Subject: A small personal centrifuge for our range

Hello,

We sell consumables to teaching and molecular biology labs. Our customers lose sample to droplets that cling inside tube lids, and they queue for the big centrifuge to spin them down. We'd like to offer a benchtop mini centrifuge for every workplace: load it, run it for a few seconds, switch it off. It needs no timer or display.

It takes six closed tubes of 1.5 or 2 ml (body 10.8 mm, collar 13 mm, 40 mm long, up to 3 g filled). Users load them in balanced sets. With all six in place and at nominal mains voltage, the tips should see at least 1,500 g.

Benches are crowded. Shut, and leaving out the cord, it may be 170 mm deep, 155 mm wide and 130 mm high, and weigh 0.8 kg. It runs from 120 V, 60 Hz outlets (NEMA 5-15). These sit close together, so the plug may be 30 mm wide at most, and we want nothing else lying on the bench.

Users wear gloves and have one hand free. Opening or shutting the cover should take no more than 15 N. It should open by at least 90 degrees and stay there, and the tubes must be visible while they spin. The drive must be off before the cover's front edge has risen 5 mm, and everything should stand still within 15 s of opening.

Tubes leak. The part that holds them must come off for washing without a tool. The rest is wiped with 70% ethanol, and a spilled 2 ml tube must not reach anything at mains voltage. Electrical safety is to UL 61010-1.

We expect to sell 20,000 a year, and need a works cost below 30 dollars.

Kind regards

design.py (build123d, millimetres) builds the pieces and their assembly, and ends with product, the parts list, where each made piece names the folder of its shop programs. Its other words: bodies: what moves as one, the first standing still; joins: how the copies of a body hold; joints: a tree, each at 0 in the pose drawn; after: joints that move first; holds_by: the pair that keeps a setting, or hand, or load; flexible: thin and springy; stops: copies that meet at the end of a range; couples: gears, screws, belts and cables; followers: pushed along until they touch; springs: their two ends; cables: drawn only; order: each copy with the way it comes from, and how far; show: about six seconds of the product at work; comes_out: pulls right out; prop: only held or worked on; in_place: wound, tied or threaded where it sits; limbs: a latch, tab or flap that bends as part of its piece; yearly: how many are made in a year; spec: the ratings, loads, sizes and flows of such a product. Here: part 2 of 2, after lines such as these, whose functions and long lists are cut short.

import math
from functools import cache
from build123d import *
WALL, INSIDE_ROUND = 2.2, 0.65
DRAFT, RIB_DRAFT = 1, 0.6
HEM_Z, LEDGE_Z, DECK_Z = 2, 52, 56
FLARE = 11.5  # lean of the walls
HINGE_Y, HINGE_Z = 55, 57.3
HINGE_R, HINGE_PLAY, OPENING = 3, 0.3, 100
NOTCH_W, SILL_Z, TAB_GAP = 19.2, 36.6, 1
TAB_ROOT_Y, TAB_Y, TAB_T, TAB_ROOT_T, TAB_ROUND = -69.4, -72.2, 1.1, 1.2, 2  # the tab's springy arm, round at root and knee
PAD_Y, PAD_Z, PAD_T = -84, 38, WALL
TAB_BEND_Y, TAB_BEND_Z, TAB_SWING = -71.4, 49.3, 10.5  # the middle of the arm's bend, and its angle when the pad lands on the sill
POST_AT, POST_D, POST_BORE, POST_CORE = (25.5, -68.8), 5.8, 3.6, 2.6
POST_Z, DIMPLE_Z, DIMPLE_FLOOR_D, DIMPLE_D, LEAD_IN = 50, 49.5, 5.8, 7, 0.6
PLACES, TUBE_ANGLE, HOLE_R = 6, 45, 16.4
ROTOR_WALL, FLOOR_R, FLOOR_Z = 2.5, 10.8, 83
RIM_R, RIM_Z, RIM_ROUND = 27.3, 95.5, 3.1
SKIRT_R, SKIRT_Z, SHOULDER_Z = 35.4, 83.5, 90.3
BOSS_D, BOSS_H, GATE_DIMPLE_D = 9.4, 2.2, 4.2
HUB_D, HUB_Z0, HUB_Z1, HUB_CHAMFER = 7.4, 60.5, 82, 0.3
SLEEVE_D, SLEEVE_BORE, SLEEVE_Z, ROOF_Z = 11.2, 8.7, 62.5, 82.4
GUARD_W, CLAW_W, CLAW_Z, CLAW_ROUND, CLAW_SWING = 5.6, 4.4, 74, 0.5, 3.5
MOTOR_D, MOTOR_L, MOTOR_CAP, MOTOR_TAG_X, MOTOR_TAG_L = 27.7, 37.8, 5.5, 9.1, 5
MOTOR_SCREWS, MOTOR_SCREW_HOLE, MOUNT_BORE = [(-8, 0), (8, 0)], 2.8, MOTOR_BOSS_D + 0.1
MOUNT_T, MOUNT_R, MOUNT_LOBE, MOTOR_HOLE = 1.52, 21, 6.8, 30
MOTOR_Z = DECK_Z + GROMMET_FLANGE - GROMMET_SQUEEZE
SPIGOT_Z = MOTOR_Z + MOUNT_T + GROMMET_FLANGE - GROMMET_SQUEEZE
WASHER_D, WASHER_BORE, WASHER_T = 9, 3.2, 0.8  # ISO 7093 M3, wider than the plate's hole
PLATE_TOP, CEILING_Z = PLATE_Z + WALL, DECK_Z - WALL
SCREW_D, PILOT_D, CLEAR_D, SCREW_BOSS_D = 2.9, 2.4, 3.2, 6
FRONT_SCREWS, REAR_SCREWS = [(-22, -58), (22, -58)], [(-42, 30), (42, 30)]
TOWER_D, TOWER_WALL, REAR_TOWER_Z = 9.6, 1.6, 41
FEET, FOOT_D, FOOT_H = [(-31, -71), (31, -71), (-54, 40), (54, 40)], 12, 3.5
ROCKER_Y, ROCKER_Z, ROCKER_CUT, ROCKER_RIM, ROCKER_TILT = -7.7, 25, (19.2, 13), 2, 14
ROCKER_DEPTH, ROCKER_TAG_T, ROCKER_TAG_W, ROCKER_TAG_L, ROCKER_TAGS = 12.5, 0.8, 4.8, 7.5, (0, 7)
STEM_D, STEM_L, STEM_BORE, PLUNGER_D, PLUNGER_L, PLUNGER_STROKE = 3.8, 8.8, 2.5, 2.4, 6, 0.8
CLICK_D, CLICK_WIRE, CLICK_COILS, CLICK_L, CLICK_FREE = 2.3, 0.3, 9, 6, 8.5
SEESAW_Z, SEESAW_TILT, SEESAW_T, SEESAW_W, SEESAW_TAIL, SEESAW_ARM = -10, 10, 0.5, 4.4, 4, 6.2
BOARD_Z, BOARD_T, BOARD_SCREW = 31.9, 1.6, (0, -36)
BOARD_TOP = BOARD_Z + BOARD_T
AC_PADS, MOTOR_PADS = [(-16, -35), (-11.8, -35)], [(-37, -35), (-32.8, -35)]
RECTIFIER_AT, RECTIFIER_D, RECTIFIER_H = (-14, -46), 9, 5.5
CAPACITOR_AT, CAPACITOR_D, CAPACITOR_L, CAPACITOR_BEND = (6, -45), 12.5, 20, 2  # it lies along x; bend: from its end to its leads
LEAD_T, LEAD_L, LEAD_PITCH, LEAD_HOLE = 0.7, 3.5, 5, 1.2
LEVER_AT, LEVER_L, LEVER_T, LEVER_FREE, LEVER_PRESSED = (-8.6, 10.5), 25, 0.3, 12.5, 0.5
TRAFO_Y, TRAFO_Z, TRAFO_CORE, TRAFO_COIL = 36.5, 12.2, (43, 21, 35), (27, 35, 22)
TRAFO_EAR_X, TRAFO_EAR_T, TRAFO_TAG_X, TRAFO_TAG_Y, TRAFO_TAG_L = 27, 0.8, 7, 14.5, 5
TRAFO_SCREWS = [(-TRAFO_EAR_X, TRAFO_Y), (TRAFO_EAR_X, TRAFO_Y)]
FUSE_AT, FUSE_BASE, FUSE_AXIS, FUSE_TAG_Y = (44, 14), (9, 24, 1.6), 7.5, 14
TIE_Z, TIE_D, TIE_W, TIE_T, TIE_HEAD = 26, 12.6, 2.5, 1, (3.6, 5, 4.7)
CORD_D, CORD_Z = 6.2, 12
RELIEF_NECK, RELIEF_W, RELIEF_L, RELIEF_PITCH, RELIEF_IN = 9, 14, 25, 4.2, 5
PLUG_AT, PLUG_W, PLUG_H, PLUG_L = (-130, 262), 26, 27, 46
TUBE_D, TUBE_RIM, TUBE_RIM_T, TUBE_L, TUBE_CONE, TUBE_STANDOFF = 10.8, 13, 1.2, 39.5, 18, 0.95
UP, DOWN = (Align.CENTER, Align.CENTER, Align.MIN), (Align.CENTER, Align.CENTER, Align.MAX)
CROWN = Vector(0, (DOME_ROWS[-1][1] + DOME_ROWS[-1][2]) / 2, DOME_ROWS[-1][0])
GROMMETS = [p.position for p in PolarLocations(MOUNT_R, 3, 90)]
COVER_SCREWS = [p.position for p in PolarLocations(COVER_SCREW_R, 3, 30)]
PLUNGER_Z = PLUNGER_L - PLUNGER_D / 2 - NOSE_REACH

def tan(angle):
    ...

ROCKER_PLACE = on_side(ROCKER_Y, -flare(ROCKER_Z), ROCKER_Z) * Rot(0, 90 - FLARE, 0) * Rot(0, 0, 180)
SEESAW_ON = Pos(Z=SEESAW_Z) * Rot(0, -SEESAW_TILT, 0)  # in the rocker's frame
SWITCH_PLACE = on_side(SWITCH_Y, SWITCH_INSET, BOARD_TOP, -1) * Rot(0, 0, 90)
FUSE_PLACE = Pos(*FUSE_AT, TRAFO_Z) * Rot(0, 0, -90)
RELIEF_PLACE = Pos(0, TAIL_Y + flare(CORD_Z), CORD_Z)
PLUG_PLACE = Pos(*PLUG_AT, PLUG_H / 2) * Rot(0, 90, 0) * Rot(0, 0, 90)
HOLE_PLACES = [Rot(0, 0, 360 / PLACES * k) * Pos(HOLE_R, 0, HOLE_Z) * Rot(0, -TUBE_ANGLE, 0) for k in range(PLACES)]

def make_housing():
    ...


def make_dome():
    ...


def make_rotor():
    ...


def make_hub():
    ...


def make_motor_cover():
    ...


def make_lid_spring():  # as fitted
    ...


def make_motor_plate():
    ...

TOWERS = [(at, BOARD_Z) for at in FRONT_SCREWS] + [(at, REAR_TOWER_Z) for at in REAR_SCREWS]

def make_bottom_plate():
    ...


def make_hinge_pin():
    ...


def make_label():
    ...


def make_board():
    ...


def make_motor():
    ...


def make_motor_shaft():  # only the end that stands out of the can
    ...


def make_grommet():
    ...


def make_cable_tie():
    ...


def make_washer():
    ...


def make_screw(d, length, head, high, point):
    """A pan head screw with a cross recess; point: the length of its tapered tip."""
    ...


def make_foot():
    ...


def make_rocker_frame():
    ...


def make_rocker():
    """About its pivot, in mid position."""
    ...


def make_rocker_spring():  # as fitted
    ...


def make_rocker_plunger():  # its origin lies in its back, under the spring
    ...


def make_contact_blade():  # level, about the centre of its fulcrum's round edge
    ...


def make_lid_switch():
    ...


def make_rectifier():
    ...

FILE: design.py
def make_capacitor():
    """Lying on the board; its origin lies under the end that its leads leave."""
    with BuildPart() as capacitor:
        with Locations((CAPACITOR_L / 2, 0, CAPACITOR_D / 2)):
            Cylinder(CAPACITOR_D / 2, CAPACITOR_L, rotation=(0, 90, 0))
        for y in (-LEAD_PITCH / 2, LEAD_PITCH / 2):
            with Locations((-CAPACITOR_BEND, y, CAPACITOR_D / 2)):
                Box(CAPACITOR_BEND + 0.5, LEAD_T, LEAD_T, align=(Align.MIN, Align.CENTER, Align.CENTER))
            with Locations((-CAPACITOR_BEND, y, (CAPACITOR_D + LEAD_T) / 2)):
                Box(LEAD_T, LEAD_T, (CAPACITOR_D + LEAD_T) / 2 + LEAD_L, align=DOWN)
    return capacitor.part


def make_switch_lever():
    with BuildPart() as lever:
        Cylinder(0.6, 3.6, rotation=(90, 0, 0))
        Box(LEVER_L, 3.6, LEVER_T, align=(Align.MIN, Align.CENTER, Align.CENTER))
    return lever.part


TRAFO_TAG_Z = (TRAFO_CORE[2] + TRAFO_COIL[2]) / 2


def make_transformer():
    with BuildPart() as transformer:
        Box(*TRAFO_CORE, align=UP)
        with BuildSketch():  # ears of the frame
            RectangleRounded(2 * TRAFO_EAR_X + 9, 11, 3)
            with Locations((-TRAFO_EAR_X, 0), (TRAFO_EAR_X, 0)):
                Circle(CLEAR_D / 2, mode=Mode.SUBTRACT)
        extrude(amount=TRAFO_EAR_T)
        with BuildSketch(Plane.XY.offset(TRAFO_TAG_Z)):  # taped bobbin
            RectangleRounded(*TRAFO_COIL[:2], 5)
        extrude(amount=-TRAFO_COIL[2])
        with Locations((0, 0, TRAFO_TAG_Z)):  # primary tags behind, secondary in front
            with GridLocations(2 * TRAFO_TAG_X, 2 * TRAFO_TAG_Y, 2, 2):
                Box(2.8, 0.5, TRAFO_TAG_L, align=UP)
        with Locations((-TRAFO_CORE[0] / 2 + 2, TRAFO_CORE[1] / 2, 10)):  # earth tag on the frame
            Box(0.8, TRAFO_TAG_L, 4.8, align=(Align.CENTER, Align.MIN, Align.CENTER))
    return transformer.part


def make_fuse_holder():
    with BuildPart() as holder:
        Box(*FUSE_BASE, align=UP)
        Hole(CLEAR_D / 2)
        with Locations((0, -7.5), (0, 7.5)):  # clips
            Box(6, 4, FUSE_AXIS + 1.2, align=UP)
        with Locations((0, 0, FUSE_AXIS)):
            Cylinder(2.6, 20, rotation=(90, 0, 0), mode=Mode.SUBTRACT)
        with Locations((0, 0, FUSE_BASE[2])):
            with GridLocations(0, FUSE_TAG_Y + 9, 1, 2):  # solder tags
                Box(2.8, FUSE_TAG_Y - 9, 0.5, align=UP)
    return holder.part


def make_fuse():
    with BuildPart() as fuse:
        Cylinder(2.4, 20, rotation=(90, 0, 0))
        with Locations((0, -7.5), (0, 7.5)):
            Cylinder(2.6, 5, rotation=(90, 0, 0))
    return fuse.part


def make_cord_relief():
    """Moulded onto the cord; its origin lies in the wall's outer face."""
    with BuildPart() as relief:
        with BuildSketch(Plane.XZ.offset(RELIEF_IN)):
            RectangleRounded(RELIEF_W - 1, RELIEF_W - 1, 1.5)
        extrude(amount=-RELIEF_IN - 3)
        with Locations(Rot(FLARE, 0, 0) * Pos(0, -WALL / 2)):  # groove for the wall
            Box(2 * RELIEF_W, WALL + 0.1, 2 * RELIEF_W, mode=Mode.SUBTRACT)
        with BuildSketch(Plane.XZ.offset(RELIEF_IN)):
            Rectangle(RELIEF_NECK, RELIEF_NECK)
        extrude(amount=-RELIEF_IN - 2)
        with BuildSketch(Plane.XZ):
            Circle(CORD_D / 2 + 1)
        extrude(amount=-RELIEF_L)
        for k in range(1, 6):
            with BuildSketch(Plane.XZ.offset(-k * RELIEF_PITCH)):
                RectangleRounded(RELIEF_W - 0.2 * k, RELIEF_W - 0.2 * k, 1.5)
            extrude(amount=-2 if k < 5 else k * RELIEF_PITCH - RELIEF_L)
    return relief.part


def make_plug():
    """NEMA 5-15P: its face lies on z = 0, the cord leaves upward."""
    with BuildPart() as plug:
        with BuildSketch():
            RectangleRounded(PLUG_W, PLUG_H, 7)
        extrude(amount=5)
        with BuildSketch(Plane.XY.offset(5)):
            RectangleRounded(PLUG_W, PLUG_H, 7)
        with BuildSketch(Plane.XY.offset(26)):
            RectangleRounded(13, 11, 4)
        loft()
        Cylinder(CORD_D / 2 + 1, PLUG_L, align=UP)
        for k in range(5):
            with Locations((0, 0, 27.6 + 4 * k)):
                Cylinder(5.5 - 0.25 * k, 2.4, align=UP)
    return plug.part


def make_plug_pins():
    with BuildPart() as pins:
        with Locations((-6.35, 5.2), (6.35, 5.2)):
            Box(1.52, 6.35, 17.5, align=DOWN)
        with Locations((0, 5.2, -11.7)):
            Cylinder(1.6, 20, rotation=(0, 90, 0), mode=Mode.SUBTRACT)
        with Locations((0, -6.7)):
            Cylinder(4.75 / 2, 20.6, align=DOWN)
        fillet(pins.edges().sort_by(Axis.Z)[0], 1.9)
    return pins.part


def make_tube():
    """A shut 1.5 ml tube; its origin lies under the rim."""
    r, tip = TUBE_D / 2, TUBE_RIM_T - TUBE_L
    with BuildPart() as tube:
        with BuildSketch(Plane.XZ) as section:
            Polygon((0, tip), (1.6, tip), (r, tip + TUBE_CONE), (r, 0), (TUBE_RIM / 2, 0), (TUBE_RIM / 2, TUBE_RIM_T + 1), (0, TUBE_RIM_T + 1), align=None)
            fillet(section.vertices().group_by(Axis.Y)[0].sort_by(Axis.X)[-1], 1.8)
            Polygon((0, tip + 1), (0.8, tip + 1.3), (r - 0.9, tip + TUBE_CONE), (r - 0.9, 0), (0, 0), align=None, mode=Mode.SUBTRACT)
        revolve(axis=Axis.Z)
    return tube.part


TUBE_PLACES = [place * Pos(Z=TUBE_STANDOFF) for place in HOLE_PLACES[::PLACES // 2]]
LEVER_PLACE = SWITCH_PLACE * Pos(LEVER_AT[0], 0, LEVER_AT[1]) * Rot(0, -LEVER_PRESSED, 0)
ROCKER_PIVOT = ROCKER_PLACE * Pos(Z=ROCKER_RIM / 2)
ROCKER_ON = ROCKER_PIVOT * Rot(0, ROCKER_TILT, 0)
PLUNGER_PLACE, SEESAW_PLACE = ROCKER_ON * Pos(Z=PLUNGER_Z), ROCKER_PLACE * SEESAW_ON
HEAD_DOWN = Rot(180, 0, 0)
TIE_PLACE = Pos(*REAR_SCREWS[1], TIE_Z) * Pos(Y=(TOWER_D - TIE_D) / 2 + (REAR_TOWER_Z - TIE_Z) * tan(DRAFT))  # against the back of its tower

if __name__ == "__main__":
    long_screw, short_screw = make_screw(SCREW_D, 9.5, 5.5, 2.4, 2.3), make_screw(SCREW_D, 8, 5.5, 2.4, 2.3)
    mount_screw, motor_screw = make_screw(2.5, 6.5, 4.75, 2.1, 2), make_screw(2.5, 4, 5, 2.1, 0.3)
    case_screw = make_screw(SCREW_D, 13, 5.5, 2.4, 2.3)
    grommet, washer, foot, tube = make_grommet(), make_washer(), make_foot(), make_tube()
    assembly = Compound(children=[
        Location() * make_housing(),  # Housing-1
        Location() * make_dome(),  # Dome-1
        Pos(0, HINGE_Y, HINGE_Z) * make_hinge_pin(),  # Hinge pin-1
        Pos(*POST_AT, DIMPLE_Z) * make_lid_spring(),  # Lid spring-1
        Location() * make_rotor(),  # Rotor-1
        Location() * make_hub(),  # Hub-1
        Location() * make_motor_cover(),  # Motor cover-1
        Pos(Z=DECK_Z) * make_label(),  # Label-1
        Pos(Z=MOTOR_Z) * make_motor_plate(),  # Motor plate-1
        Location() * make_bottom_plate(),  # Bottom plate-1
        Pos(Z=BOARD_Z) * make_board(),  # Board-1
        Pos(Z=MOTOR_Z) * make_motor(),  # Motor-1
        Pos(Z=MOTOR_Z) * make_motor_shaft(),  # Motor shaft-1
        *[Pos(*at, MOTOR_Z + MOUNT_T) * motor_screw for at in MOTOR_SCREWS],  # Motor screw
        *[Pos(at.X, at.Y, MOTOR_Z) * grommet for at in GROMMETS],  # Grommet
        *[Pos(at.X, at.Y, SPIGOT_Z) * washer for at in GROMMETS],  # Washer
        *[Pos(at.X, at.Y, SPIGOT_Z + WASHER_T) * mount_screw for at in GROMMETS],  # Mount screw
        *[Pos(at.X, at.Y, CEILING_Z) * HEAD_DOWN * long_screw for at in COVER_SCREWS],  # Cover screw
        Pos(*BOARD_SCREW, BOARD_Z) * HEAD_DOWN * long_screw,  # Board screw-1
        *[Pos(*at, top - WALL) * HEAD_DOWN * case_screw for at, top in TOWERS],  # Case screw
        *[Pos(*at) * foot for at in FEET],  # Foot
        ROCKER_PLACE * make_rocker_frame(),  # Rocker frame-1
        ROCKER_ON * make_rocker(),  # Rocker-1
        PLUNGER_PLACE * make_rocker_spring(),  # Rocker spring-1
        PLUNGER_PLACE * make_rocker_plunger(),  # Rocker plunger-1
        SEESAW_PLACE * make_contact_blade(),  # Contact blade-1
        SWITCH_PLACE * make_lid_switch(),  # Lid switch-1
        LEVER_PLACE * make_switch_lever(),  # Switch lever-1
        Pos(*RECTIFIER_AT, BOARD_TOP) * make_rectifier(),  # Rectifier-1
        Pos(*CAPACITOR_AT, BOARD_TOP) * make_capacitor(),  # Capacitor-1
        Pos(0, TRAFO_Y, TRAFO_Z) * make_transformer(),  # Transformer-1
        *[Pos(*at, TRAFO_Z + TRAFO_EAR_T) * short_screw for at in TRAFO_SCREWS],  # Short screw
        FUSE_PLACE * make_fuse_holder(),  # Fuse holder-1
        FUSE_PLACE * Pos(Z=FUSE_BASE[2]) * short_screw,  # Short screw-3
        FUSE_PLACE * Pos(Z=FUSE_AXIS) * make_fuse(),  # Fuse-1
        TIE_PLACE * make_cable_tie(),  # Cable tie-1
        RELIEF_PLACE * make_cord_relief(),  # Cord relief-1
        PLUG_PLACE * make_plug(),  # Plug-1
        PLUG_PLACE * make_plug_pins(),  # Plug pins-1
        *[place * tube for place in TUBE_PLACES],  # Tube
    ])


def point(place, *offset):
    return [round(v, 2) for v in (place * Pos(*offset)).position]


def way(place, *direction):
    return [round(v, 4) for v in (place * Pos(*direction)).position - place.position]


def cable(d, finish, *points):
    """A cable through points of the frame, heading at each from the one before to the one after."""
    points = [Vector(p) for p in points]
    headings = [(points[min(k + 1, len(points) - 1)] - points[max(k - 1, 0)]).normalized() for k in range(len(points))]
    return {"d": d, "finish": finish, "through": [["frame", list(p), list(h)] for p, h in zip(points, headings)]}


def copies(name, count):
    return [f"{name}-{k + 1}" for k in range(count)]


def trafo_tag(side, row):
    return (side * TRAFO_TAG_X, TRAFO_Y + row * TRAFO_TAG_Y, TRAFO_Z + TRAFO_TAG_Z + TRAFO_TAG_L)


def fuse_tag(end):
    return point(FUSE_PLACE, 0, end * FUSE_TAG_Y, FUSE_BASE[2] + 0.25)


def tied(k, rise=0):
    """Where the live leads (-1, 0, 1) pass side by side through the tie."""
    return point(TIE_PLACE * Rot(0, 0, 26 * k), 0, 1.1 - TIE_D / 2, rise)


def rocker_tag(k, beyond=0):
    return point(ROCKER_PLACE, ROCKER_TAGS[k], 0, -ROCKER_DEPTH - ROCKER_TAG_L - beyond)


def motor_tag(side):
    return (side * MOTOR_TAG_X, 0, MOTOR_Z - MOTOR_L - MOTOR_TAG_L)


def core_end(x):
    return point(RELIEF_PLACE, x, -RELIEF_IN, 0)


EARTH_TAG = (2 - TRAFO_CORE[0] / 2, TRAFO_Y + TRAFO_CORE[1] / 2 + TRAFO_TAG_L, TRAFO_Z + 10)
ROCKER = ("snap-in rocker switch with dished rocker, 21 x 15, on-off, 250 V 6 A, 3 N; "
          f"its compression spring: wire {CLICK_WIRE}, free length {CLICK_FREE}, {CLICK_COILS} active coils, 1.15 N/mm")
MICROSWITCH = "microswitch for boards with a springy lever 25 mm long, changeover, 20 x 10, 250 V 5 A, 0.3 N"
MOTOR = "small brushed DC motor 385, 24 V, 9000 rpm"  # 12 ohms; with six tubes it takes 0.27 A at 18.6 V and turns at 5950 rpm
CORD = "mains cord SVT 18/3 with moulded NEMA 5-15P plug, 125 V 10 A"
ABOVE, BELOW = [0, 0, 1], [0, 0, -1]
CLAWS = {"right claw": 1, "left claw": -1}

product = {
    "name": "Benchtop mini centrifuge",
    "yearly": 20000,
    "pieces": {
        "Housing": {"folder": "housing", "material": "ABS V0", "finish": "#e6e5dc plastic"},
        "Dome": {"folder": "dome", "material": "PC", "finish": "clear #6a10d0"},
        "Hinge pin": {"folder": "hinge_pin", "material": "stainless steel 420", "finish": "stainless steel"},
        "Lid spring": {"folder": "lid_spring", "material": "stainless steel 304", "finish": "stainless steel", "flexible": True},
        "Rotor": {"folder": "rotor", "material": "PA6-GF30", "finish": "black plastic"},
        "Hub": {"folder": "hub", "material": "brass C360", "finish": "brass"},
        "Motor cover": {"folder": "motor_cover", "material": "ABS V0", "finish": "black plastic"},
        "Label": {"folder": "label", "material": "PVC", "finish": "#ffd90a plastic", "flexible": True},
        "Motor plate": {"folder": "motor_plate", "material": "galvanised steel DX51D", "finish": "zinc steel"},
        "Bottom plate": {"folder": "bottom_plate", "material": "ABS V0", "finish": "#e6e5dc plastic"},
        "Board": {"folder": "board", "material": "FR4", "finish": "green"},
        "Motor": {"bought": MOTOR, "material": "steel", "finish": "zinc steel", "grams": 75,
                  "threads": [{"male": False, "d": 2.5, "pitch": 0.45, "from": [*at, 0], "to": [*at, -3]} for at in MOTOR_SCREWS]},
        "Motor shaft": {"bought": MOTOR, "material": "steel", "finish": "steel", "grams": 0.5},
        "Motor screw": {"bought": "ISO7045 M2.5x4"},
        "Grommet": {"bought": "rubber grommet for an 8 mm hole, 8 x 5, 1.5 mm panel", "material": "rubber", "finish": "black rubber", "grams": 0.5, "flexible": True},
        "Washer": {"bought": "large washer M3, 3.2 x 9 x 0.8", "material": "steel", "finish": "zinc steel", "grams": 0.3},
        "Mount screw": {"bought": "TAPPING 2.5x6.5"},
        "Cover screw": {"bought": "TAPPING 2.9x9.5"},
        "Board screw": {"bought": "TAPPING 2.9x9.5"},
        "Case screw": {"bought": "TAPPING 2.9x13"},
        "Short screw": {"bought": "TAPPING 2.9x8"},
        "Foot": {"bought": "stick-on rubber foot 12 x 3.5", "material": "rubber", "finish": "black rubber", "grams": 0.4},
        "Rocker frame": {"bought": ROCKER, "material": "pa66", "finish": "black plastic", "grams": 2.8},
        "Rocker": {"bought": ROCKER, "material": "pa66", "finish": "black plastic", "grams": 0.9},
        "Rocker spring": {"bought": ROCKER, "material": "spring steel", "finish": "steel", "grams": 0.04},
        "Rocker plunger": {"bought": ROCKER, "material": "pa66", "finish": "natural white nylon", "grams": 0.03},
        "Contact blade": {"bought": ROCKER, "material": "brass", "finish": "silver", "grams": 0.2},
        "Lid switch": {"bought": MICROSWITCH, "material": "pbt", "finish": "black plastic", "grams": 1.4},
        "Switch lever": {"bought": MICROSWITCH, "material": "stainless steel 301", "finish": "stainless steel", "grams": 0.15},
        "Rectifier": {"bought": "round bridge rectifier for boards, 200 V 1.5 A", "material": "pbt", "finish": "black plastic", "grams": 1},
        "Capacitor": {"bought": "electrolytic capacitor 1000 uF, 35 V, 12.5 x 20, sleeved", "material": "pvc", "finish": "black plastic", "grams": 4},
        "Transformer": {"bought": "safety isolating mains transformer EI 42 x 20, 120 V to 15 V, 10 VA, with thermal fuse 115 C", "material": "steel", "finish": "zinc steel", "grams": 240},
        "Fuse holder": {"bought": "chassis fuse holder for 5 x 20, 250 V", "material": "pbt", "finish": "black plastic", "grams": 2},
        "Fuse": {"bought": "fuse 5 x 20, T 160 mA, 250 V", "material": "glass", "finish": "nickel", "grams": 1},
        "Cable tie": {"bought": "cable tie 2.5 x 100, nylon, 80 N", "material": "pa66", "finish": "natural white nylon", "grams": 0.3, "flexible": True},
        "Cord relief": {"bought": "moulded strain relief of the mains cord SVT 18/3", "material": "pvc", "finish": "black rubber", "grams": 5},
        "Plug": {"bought": CORD, "material": "pvc", "finish": "black rubber", "grams": 20},
        "Plug pins": {"bought": CORD, "material": "brass", "finish": "nickel", "grams": 7},
        "Tube": {"bought": "microcentrifuge tube 1.5 ml, filled", "material": "PP medical", "finish": "clear", "grams": 2.2, "prop": True},
    },
    "bodies": {"frame": ["Housing-1"], "lid": ["Dome-1", "Lid spring-1"], "spindle": ["Motor shaft-1", "Hub-1"], "rotor": ["Rotor-1"],
               "tube 1": ["Tube-1"], "tube 2": ["Tube-2"], "rocker": ["Rocker-1", "Rocker spring-1"], "plunger": ["Rocker plunger-1"],
               "blade": ["Contact blade-1"], "lever": ["Switch lever-1"]},
    "joins": [["Hinge pin-1", "Housing-1", "press"], ["Hub-1", "Motor shaft-1", "press"], ["Label-1", "Housing-1", "glue"],
              ["Rocker frame-1", "Housing-1", "snap"], ["Lid switch-1", "Board-1", "solder"],
              ["Rectifier-1", "Board-1", "solder"], ["Capacitor-1", "Board-1", "solder"], ["Fuse-1", "Fuse holder-1", "snap"],
              ["Lid spring-1", "Dome-1", "press"], ["Cable tie-1", "Bottom plate-1", "tie"],
              *[[name, "Bottom plate-1", "glue"] for name in copies("Foot", 4)],
              *[[name, "Motor-1", "glue"] for name in copies("Motor screw", 2)]],
    # the tab's arm bends along its whole length and is taken as turning about the middle of that bend
    "limbs": [{"name": "latch", "of": "Housing-1", "at": [0, TAB_BEND_Y, TAB_BEND_Z], "axis": [1, 0, 0], "range": [0, TAB_SWING],
               "box": [[-NOTCH_W / 2 + TAB_GAP / 2, PAD_Y - 1, PAD_Z - 1], [NOTCH_W / 2 - TAB_GAP / 2, TAB_ROOT_Y - 0.05, TAB_BEND_Z]]},
              *[{"name": name, "of": "Rotor-1", "at": [hand * (SLEEVE_D + SLEEVE_BORE) / 4, 0, CLAW_Z - CLAW_ROUND], "axis": [0, -hand, 0], "range": [0, CLAW_SWING],
                 "box": [[hand * SLEEVE_D / 2 - 2, -CLAW_W, SLEEVE_Z - 1], [hand * SLEEVE_D / 2 + 2, CLAW_W, CLAW_Z - CLAW_ROUND]]}
                for name, hand in CLAWS.items()]],
    "joints": [
        # the tab is pressed only to open; on closing, the barb pushes it aside by itself
        {"name": "lid", "type": "hinge", "on": "frame", "moves": "lid", "at": [0, HINGE_Y, HINGE_Z], "axis": [-1, 0, 0],
         "range": [0, OPENING], "after": {"latch": TAB_SWING}, "holds_by": "hand"},
        {"name": "spin", "type": "hinge", "on": "frame", "moves": "spindle", "at": [0, 0, MOTOR_Z], "axis": ABOVE},
        {"name": "rotor off", "type": "slide", "on": "spindle", "moves": "rotor", "at": [0, 0, HUB_Z1], "axis": ABOVE, "range": [0, HUB_Z1 - SLEEVE_Z + 1],
         "comes_out": True, "after": {"latch": TAB_SWING, "lid": OPENING}, "holds_by": ["right claw", "Hub-1"]},
        *[{"name": f"tube {k + 1}", "type": "slide", "on": "rotor", "moves": f"tube {k + 1}", "at": point(place, 0, 0, 0), "axis": way(place, 0, 0, 1),
           "range": [0, TUBE_L], "comes_out": True, "after": {"latch": TAB_SWING, "lid": OPENING}} for k, place in enumerate(TUBE_PLACES)],
        # the rocker is on at 0 and off at the end of its range
        {"name": "switch", "type": "hinge", "on": "frame", "moves": "rocker", "at": point(ROCKER_PIVOT, 0, 0, 0), "axis": way(ROCKER_PIVOT, 0, -1, 0),
         "range": [0, 2 * ROCKER_TILT], "holds_by": ["Rocker plunger-1", "Contact blade-1"]},
        {"name": "plunger", "type": "slide", "on": "rocker", "moves": "plunger", "at": point(PLUNGER_PLACE, 0, 0, 0), "axis": way(PLUNGER_PLACE, 0, 0, 1),
         "range": [0, PLUNGER_STROKE]},
        {"name": "contact", "type": "hinge", "on": "frame", "moves": "blade", "at": point(SEESAW_PLACE, 0, 0, 0), "axis": way(SEESAW_PLACE, 0, 1, 0),
         "range": [0, 2 * SEESAW_TILT]},
        {"name": "interlock", "type": "hinge", "on": "frame", "moves": "lever", "at": point(LEVER_PLACE, 0, 0, 0), "axis": way(LEVER_PLACE, 0, -1, 0),
         "range": [-1, LEVER_FREE - LEVER_PRESSED]},
    ],
    "stops": [{"joint": "lid", "at": 0, "between": ["Dome-1", "Housing-1"]}, {"joint": "lid", "at": OPENING, "between": ["Dome-1", "Housing-1"]},
              {"joint": "rotor off", "at": 0, "between": ["Rotor-1", "Hub-1"]},
              *[{"joint": "switch", "at": at, "between": ["Rocker-1", "Rocker frame-1"]} for at in (0, 2 * ROCKER_TILT)],
              *[{"joint": "contact", "at": at, "between": ["Contact blade-1", "Rocker frame-1"]} for at in (0, 2 * SEESAW_TILT)]],
    # the blade snaps over as the plunger passes its fulcrum, and is taken as tipping evenly with the rocker
    "couples": [{"follows": "contact", "drive": "switch", "ratio": SEESAW_TILT / ROCKER_TILT, "between": ["Contact blade-1", "Rocker plunger-1"]}],
    "springs": [{"copy": "Rocker spring-1", "from": ["plunger", point(PLUNGER_PLACE, 0, 0, 0)], "to": ["rocker", point(PLUNGER_PLACE, 0, 0, CLICK_L)]}],
    "followers": [{"joint": "interlock", "between": ["Switch lever-1", "Dome-1"], "toward": 1},
                  {"joint": "plunger", "between": ["Rocker plunger-1", "Contact blade-1"], "toward": -1},
                  *[{"joint": name, "between": [name, "Hub-1"], "toward": -1} for name in CLAWS]],
    "cables": [
        cable(CORD_D, "black rubber", point(RELIEF_PLACE, 0, RELIEF_L, 0), (-3, 105, 10), (-30, 130, 4), (-80, 145, 4), (-103, 170, 12), (-100, 197, 17),
              (-72, 232, 11), (-42, 240, 4), (-33, 212, 4), (-55, 190, 4), (-95, 180, 4), (-135, 148, 4), (-160, 152, 4), (-150, 178, 4), (-105, 190, 10),
              (-55, 197, 11), (-38, 218, 11), (-55, 230, 11), (-90, 208, 4), (-135, 172, 11), (-152, 160, 11), (-168, 180, 4), (-130, 210, 4),
              (-62, 244, 4), (-55, 258, 8), point(PLUG_PLACE, 0, 0, PLUG_L + 12), point(PLUG_PLACE, 0, 0, PLUG_L)),
        # the wires to the bottom plate are cut 80 longer than drawn, so that it can be laid beside the housing
        # mains, sleeved at the tags: live through fuse and rocker to the primary, neutral back, earth to the transformer's frame
        cable(2, "black plastic", core_end(2), (8, 58, 13), (32, 51, 24), (50, 38, 35), (48, 25, 35), tied(1, 4), tied(1, -4), (50, 22, 17), (60, 19, 15), fuse_tag(1)),
        cable(2, "black plastic", fuse_tag(-1), (28, 19, 15), (35, 20, 16), tied(-1, -4), tied(-1), tied(-1, 4), (35, 18, 35), (23, 5, 27),
              rocker_tag(0, 13), rocker_tag(0)),
        cable(2, "black plastic", rocker_tag(1), rocker_tag(1, 13), (28, 6, 28), (41, 17, 25), (42, 20, 18), tied(0, -4), tied(0, 4), (40, 21, 37), (29, 36, 44),
              (20, 52, 47), trafo_tag(1, 1)),
        cable(2, "white plastic", core_end(0), (-1, 58, 15), (-5, 57, 30), (-7, 54.5, 47), trafo_tag(-1, 1)),
        cable(2, "green plastic", core_end(-2), (-6, 58, 12), (-18, 57.5, 17), EARTH_TAG),
        # low voltage, on the motor's other side: secondary to the board, board to the motor
        cable(1.5, "yellow plastic", trafo_tag(-1, -1), (-15, 20, 47), (-26, 0, 45), (-18, -28, 43), (*AC_PADS[0], BOARD_TOP + 4), (*AC_PADS[0], BOARD_TOP)),
        cable(1.5, "yellow plastic", trafo_tag(1, -1), (0, 21, 49), (-14, 16, 48), (-22, -2, 43), (-14, -28, 42), (*AC_PADS[1], BOARD_TOP + 4), (*AC_PADS[1], BOARD_TOP)),
        cable(1.5, "red plastic", (*MOTOR_PADS[0], BOARD_TOP), (*MOTOR_PADS[0], BOARD_TOP + 4), (-36, -26, 37), (-29, -12, 17), (-14, -1, 11), motor_tag(-1)),
        cable(1.5, "blue plastic", (*MOTOR_PADS[1], BOARD_TOP), (*MOTOR_PADS[1], BOARD_TOP + 4), (-31, -26, 37), (-19, -16, 14), (5, -5, 11), motor_tag(1)),
    ],
    "order": [
        {"put": ["Housing-1"]},
        {"group": "drive", "steps": [
            {"put": ["Motor-1", "Motor shaft-1"]},
            {"put": ["Hub-1"], "from": ABOVE, "travel": 15},
            {"put": ["Motor plate-1"], "from": ABOVE, "travel": 30},
            {"put": copies("Motor screw", 2), "from": ABOVE, "travel": 30},
            {"put": copies("Grommet", 3), "from": ABOVE, "travel": 30}]},
        {"put": ["@drive"], "from": ABOVE, "travel": 50},
        {"put": copies("Washer", 3), "from": ABOVE, "travel": 30},
        {"put": copies("Mount screw", 3), "from": ABOVE, "travel": 30},
        {"put": ["Motor cover-1"], "from": ABOVE, "travel": 30},
        {"put": copies("Cover screw", 3), "from": BELOW, "travel": 65},
        {"put": ["Rocker frame-1", "Rocker-1", "Rocker spring-1", "Rocker plunger-1", "Contact blade-1"], "from": way(ROCKER_PLACE, 0, 0, 1), "travel": 35},
        {"group": "circuit", "steps": [{"put": ["Board-1"]}, {"put": ["Lid switch-1", "Switch lever-1"], "from": ABOVE, "travel": 10},
                                       {"put": ["Rectifier-1", "Capacitor-1"], "from": ABOVE, "travel": 10}]},
        {"put": ["@circuit"], "from": BELOW, "travel": 50},
        {"put": ["Board screw-1"], "from": BELOW, "travel": 45},
        {"put": ["Cord relief-1"], "from": [0, tan(FLARE), -1], "travel": 25},
        {"put": ["Plug-1", "Plug pins-1"], "from": ABOVE, "travel": 30},
        {"group": "supply", "steps": [
            {"put": ["Bottom plate-1"]},
            {"put": ["Transformer-1", "Fuse holder-1"], "from": ABOVE, "travel": 40},
            {"put": copies("Short screw", 3), "from": ABOVE, "travel": 45},
            {"put": ["Fuse-1"], "from": ABOVE, "travel": 35},
            {"put": ["Cable tie-1"], "in_place": "tied"}]},
        {"put": ["@supply"], "from": BELOW, "travel": 50},
        {"put": copies("Case screw", 4), "from": BELOW, "travel": 60},
        {"put": copies("Foot", 4), "from": BELOW, "travel": 10},
        {"put": ["Label-1"], "from": ABOVE, "travel": 30},
        {"put": ["Rotor-1"], "from": ABOVE, "travel": 25},
        # the user loads the tubes into the finished machine
        *[{"put": [f"Tube-{k + 1}"], "from": way(place, 0, 0, 1), "travel": 55} for k, place in enumerate(TUBE_PLACES)],
        {"group": "guard", "steps": [{"put": ["Dome-1"]}, {"put": ["Lid spring-1"], "from": BELOW, "travel": 20}]},
        {"put": ["@guard"], "from": ABOVE, "travel": 70},
        {"put": ["Hinge pin-1"], "from": [1, 0, 0], "travel": 100},
    ],
    "show": [
        {"move": {"switch": 2 * ROCKER_TILT}, "seconds": 0.3}, {"move": {"latch": TAB_SWING}, "seconds": 0.3}, {"move": {"lid": OPENING}, "seconds": 0.9},
        {"move": {"tube 1": TUBE_L}, "seconds": 0.5}, {"move": {"tube 1": 0}, "seconds": 0.5}, {"move": {"lid": 0}, "seconds": 0.9},
        {"move": {"latch": 0}, "seconds": 0.2}, {"move": {"switch": 0}, "seconds": 0.3}, {"move": {"spin": 2160}, "seconds": 2.4, "steady": True},
    ],

    "spec": {
        "volts": 120, "watts": 10, "rpm": 6000, "rcf": 1750, "grams": 650,
        "mates": [["Rotor-1", "tube 1.5 hole"]], "wetted": ["Tube-1"], "meets": ["water", "ethanol"], "range_c": [4, 40],
        "acts": [
            {"act": "press the release tab", "joint": "latch", "from": 0, "to": TAB_SWING, "grip": "Housing-1", "at": [0, PAD_Y + 1.5, PAD_Z + PAD_T - 0.2],
             "hold": "Bottom plate-1", "by": ["latch"], "curve": [[0, 0], [TAB_SWING, 8]], "source": "worked"},
            {"act": "open the dome", "joint": "lid", "from": 0, "to": OPENING, "grip": "Dome-1", "at": [0, -69.5, 71.5], "hold": "Housing-1",
             "by": [["Dome-1", "Hinge pin-1"], "Lid spring-1"], "curve": [[0, -2.8], [2.6, 0], [3, 0.35], [35, 0.25], [67, 0], [OPENING, -0.2]], "source": "worked"},
            # done with the dome open, on the joint that also runs with it shut
            {"act": "turn the rotor to the next hole", "joint": "spin", "from": 0, "to": 360 / PLACES, "grip": "Rotor-1", "at": [RIM_R, 0, SHOULDER_Z + 2],
             "hold": "Housing-1", "by": ["brush friction"], "curve": [[0, 2.5], [5, 1.8], [360 / PLACES, 1.8]], "source": "worked"},
            {"act": "tube from hole", "joint": "tube 1", "from": 0, "to": TUBE_L, "grip": "Tube-1", "at": point(TUBE_PLACES[0], 0, 0, TUBE_RIM_T),
             "hold": "Rotor-1", "by": [["Tube-1", "Rotor-1"]], "curve": [[0, 0.03], [TUBE_L, 0.02]], "source": "worked"},
            {"act": "close and latch the dome", "joint": "lid", "from": OPENING, "to": 0, "grip": "Dome-1", "at": [0, -5, CROWN.Z - 0.1], "hold": "Housing-1",
             "by": [["Dome-1", "Housing-1"], "latch", "Lid spring-1"], "curve": [[OPENING, 0.3], [67, 0], [3, -0.55], [1.5, 1.5], [0.6, 12], [0.15, 4], [0, 4.5]], "source": "worked"},
            {"act": "key press", "joint": "switch", "from": 2 * ROCKER_TILT, "to": 0, "grip": "Rocker-1", "at": point(ROCKER_PIVOT, 6, 0, 2), "hold": "Housing-1",
             "by": ["Rocker spring-1", ["Rocker plunger-1", "Contact blade-1"]],
             "curve": [[2 * ROCKER_TILT, 2.8], [16.5, 1.9], [16, -0.1], [0, -1.3]], "source": "worked"},
            {"act": "pull the rotor off", "joint": "rotor off", "from": 0, "to": HUB_Z1 - SLEEVE_Z, "grip": "Rotor-1", "at": [SKIRT_R, 0, SKIRT_Z], "hold": "Housing-1",
             "by": [*[[name, "Hub-1"] for name in CLAWS], *CLAWS], "curve": [[0, 2.8], [0.5, 16], [0.6, 3], [1.2, 3], [1.3, -2], [2.3, 0.2], [HUB_Z1 - SLEEVE_Z, 0.2]], "source": "worked"},
            {"act": "click the rotor on", "joint": "rotor off", "from": HUB_Z1 - SLEEVE_Z, "to": 0, "grip": "Rotor-1", "at": [0, BOSS_D / 3, FLOOR_Z + BOSS_H], "hold": "Housing-1",
             "by": [*[[name, "Hub-1"] for name in CLAWS], *CLAWS], "curve": [[HUB_Z1 - SLEEVE_Z, -0.2], [2.3, -0.2], [1.2, 9], [1.1, 2.7], [0.5, 2.7], [0.45, -5.5], [0, -1]], "source": "worked"},
        ],
    },
}
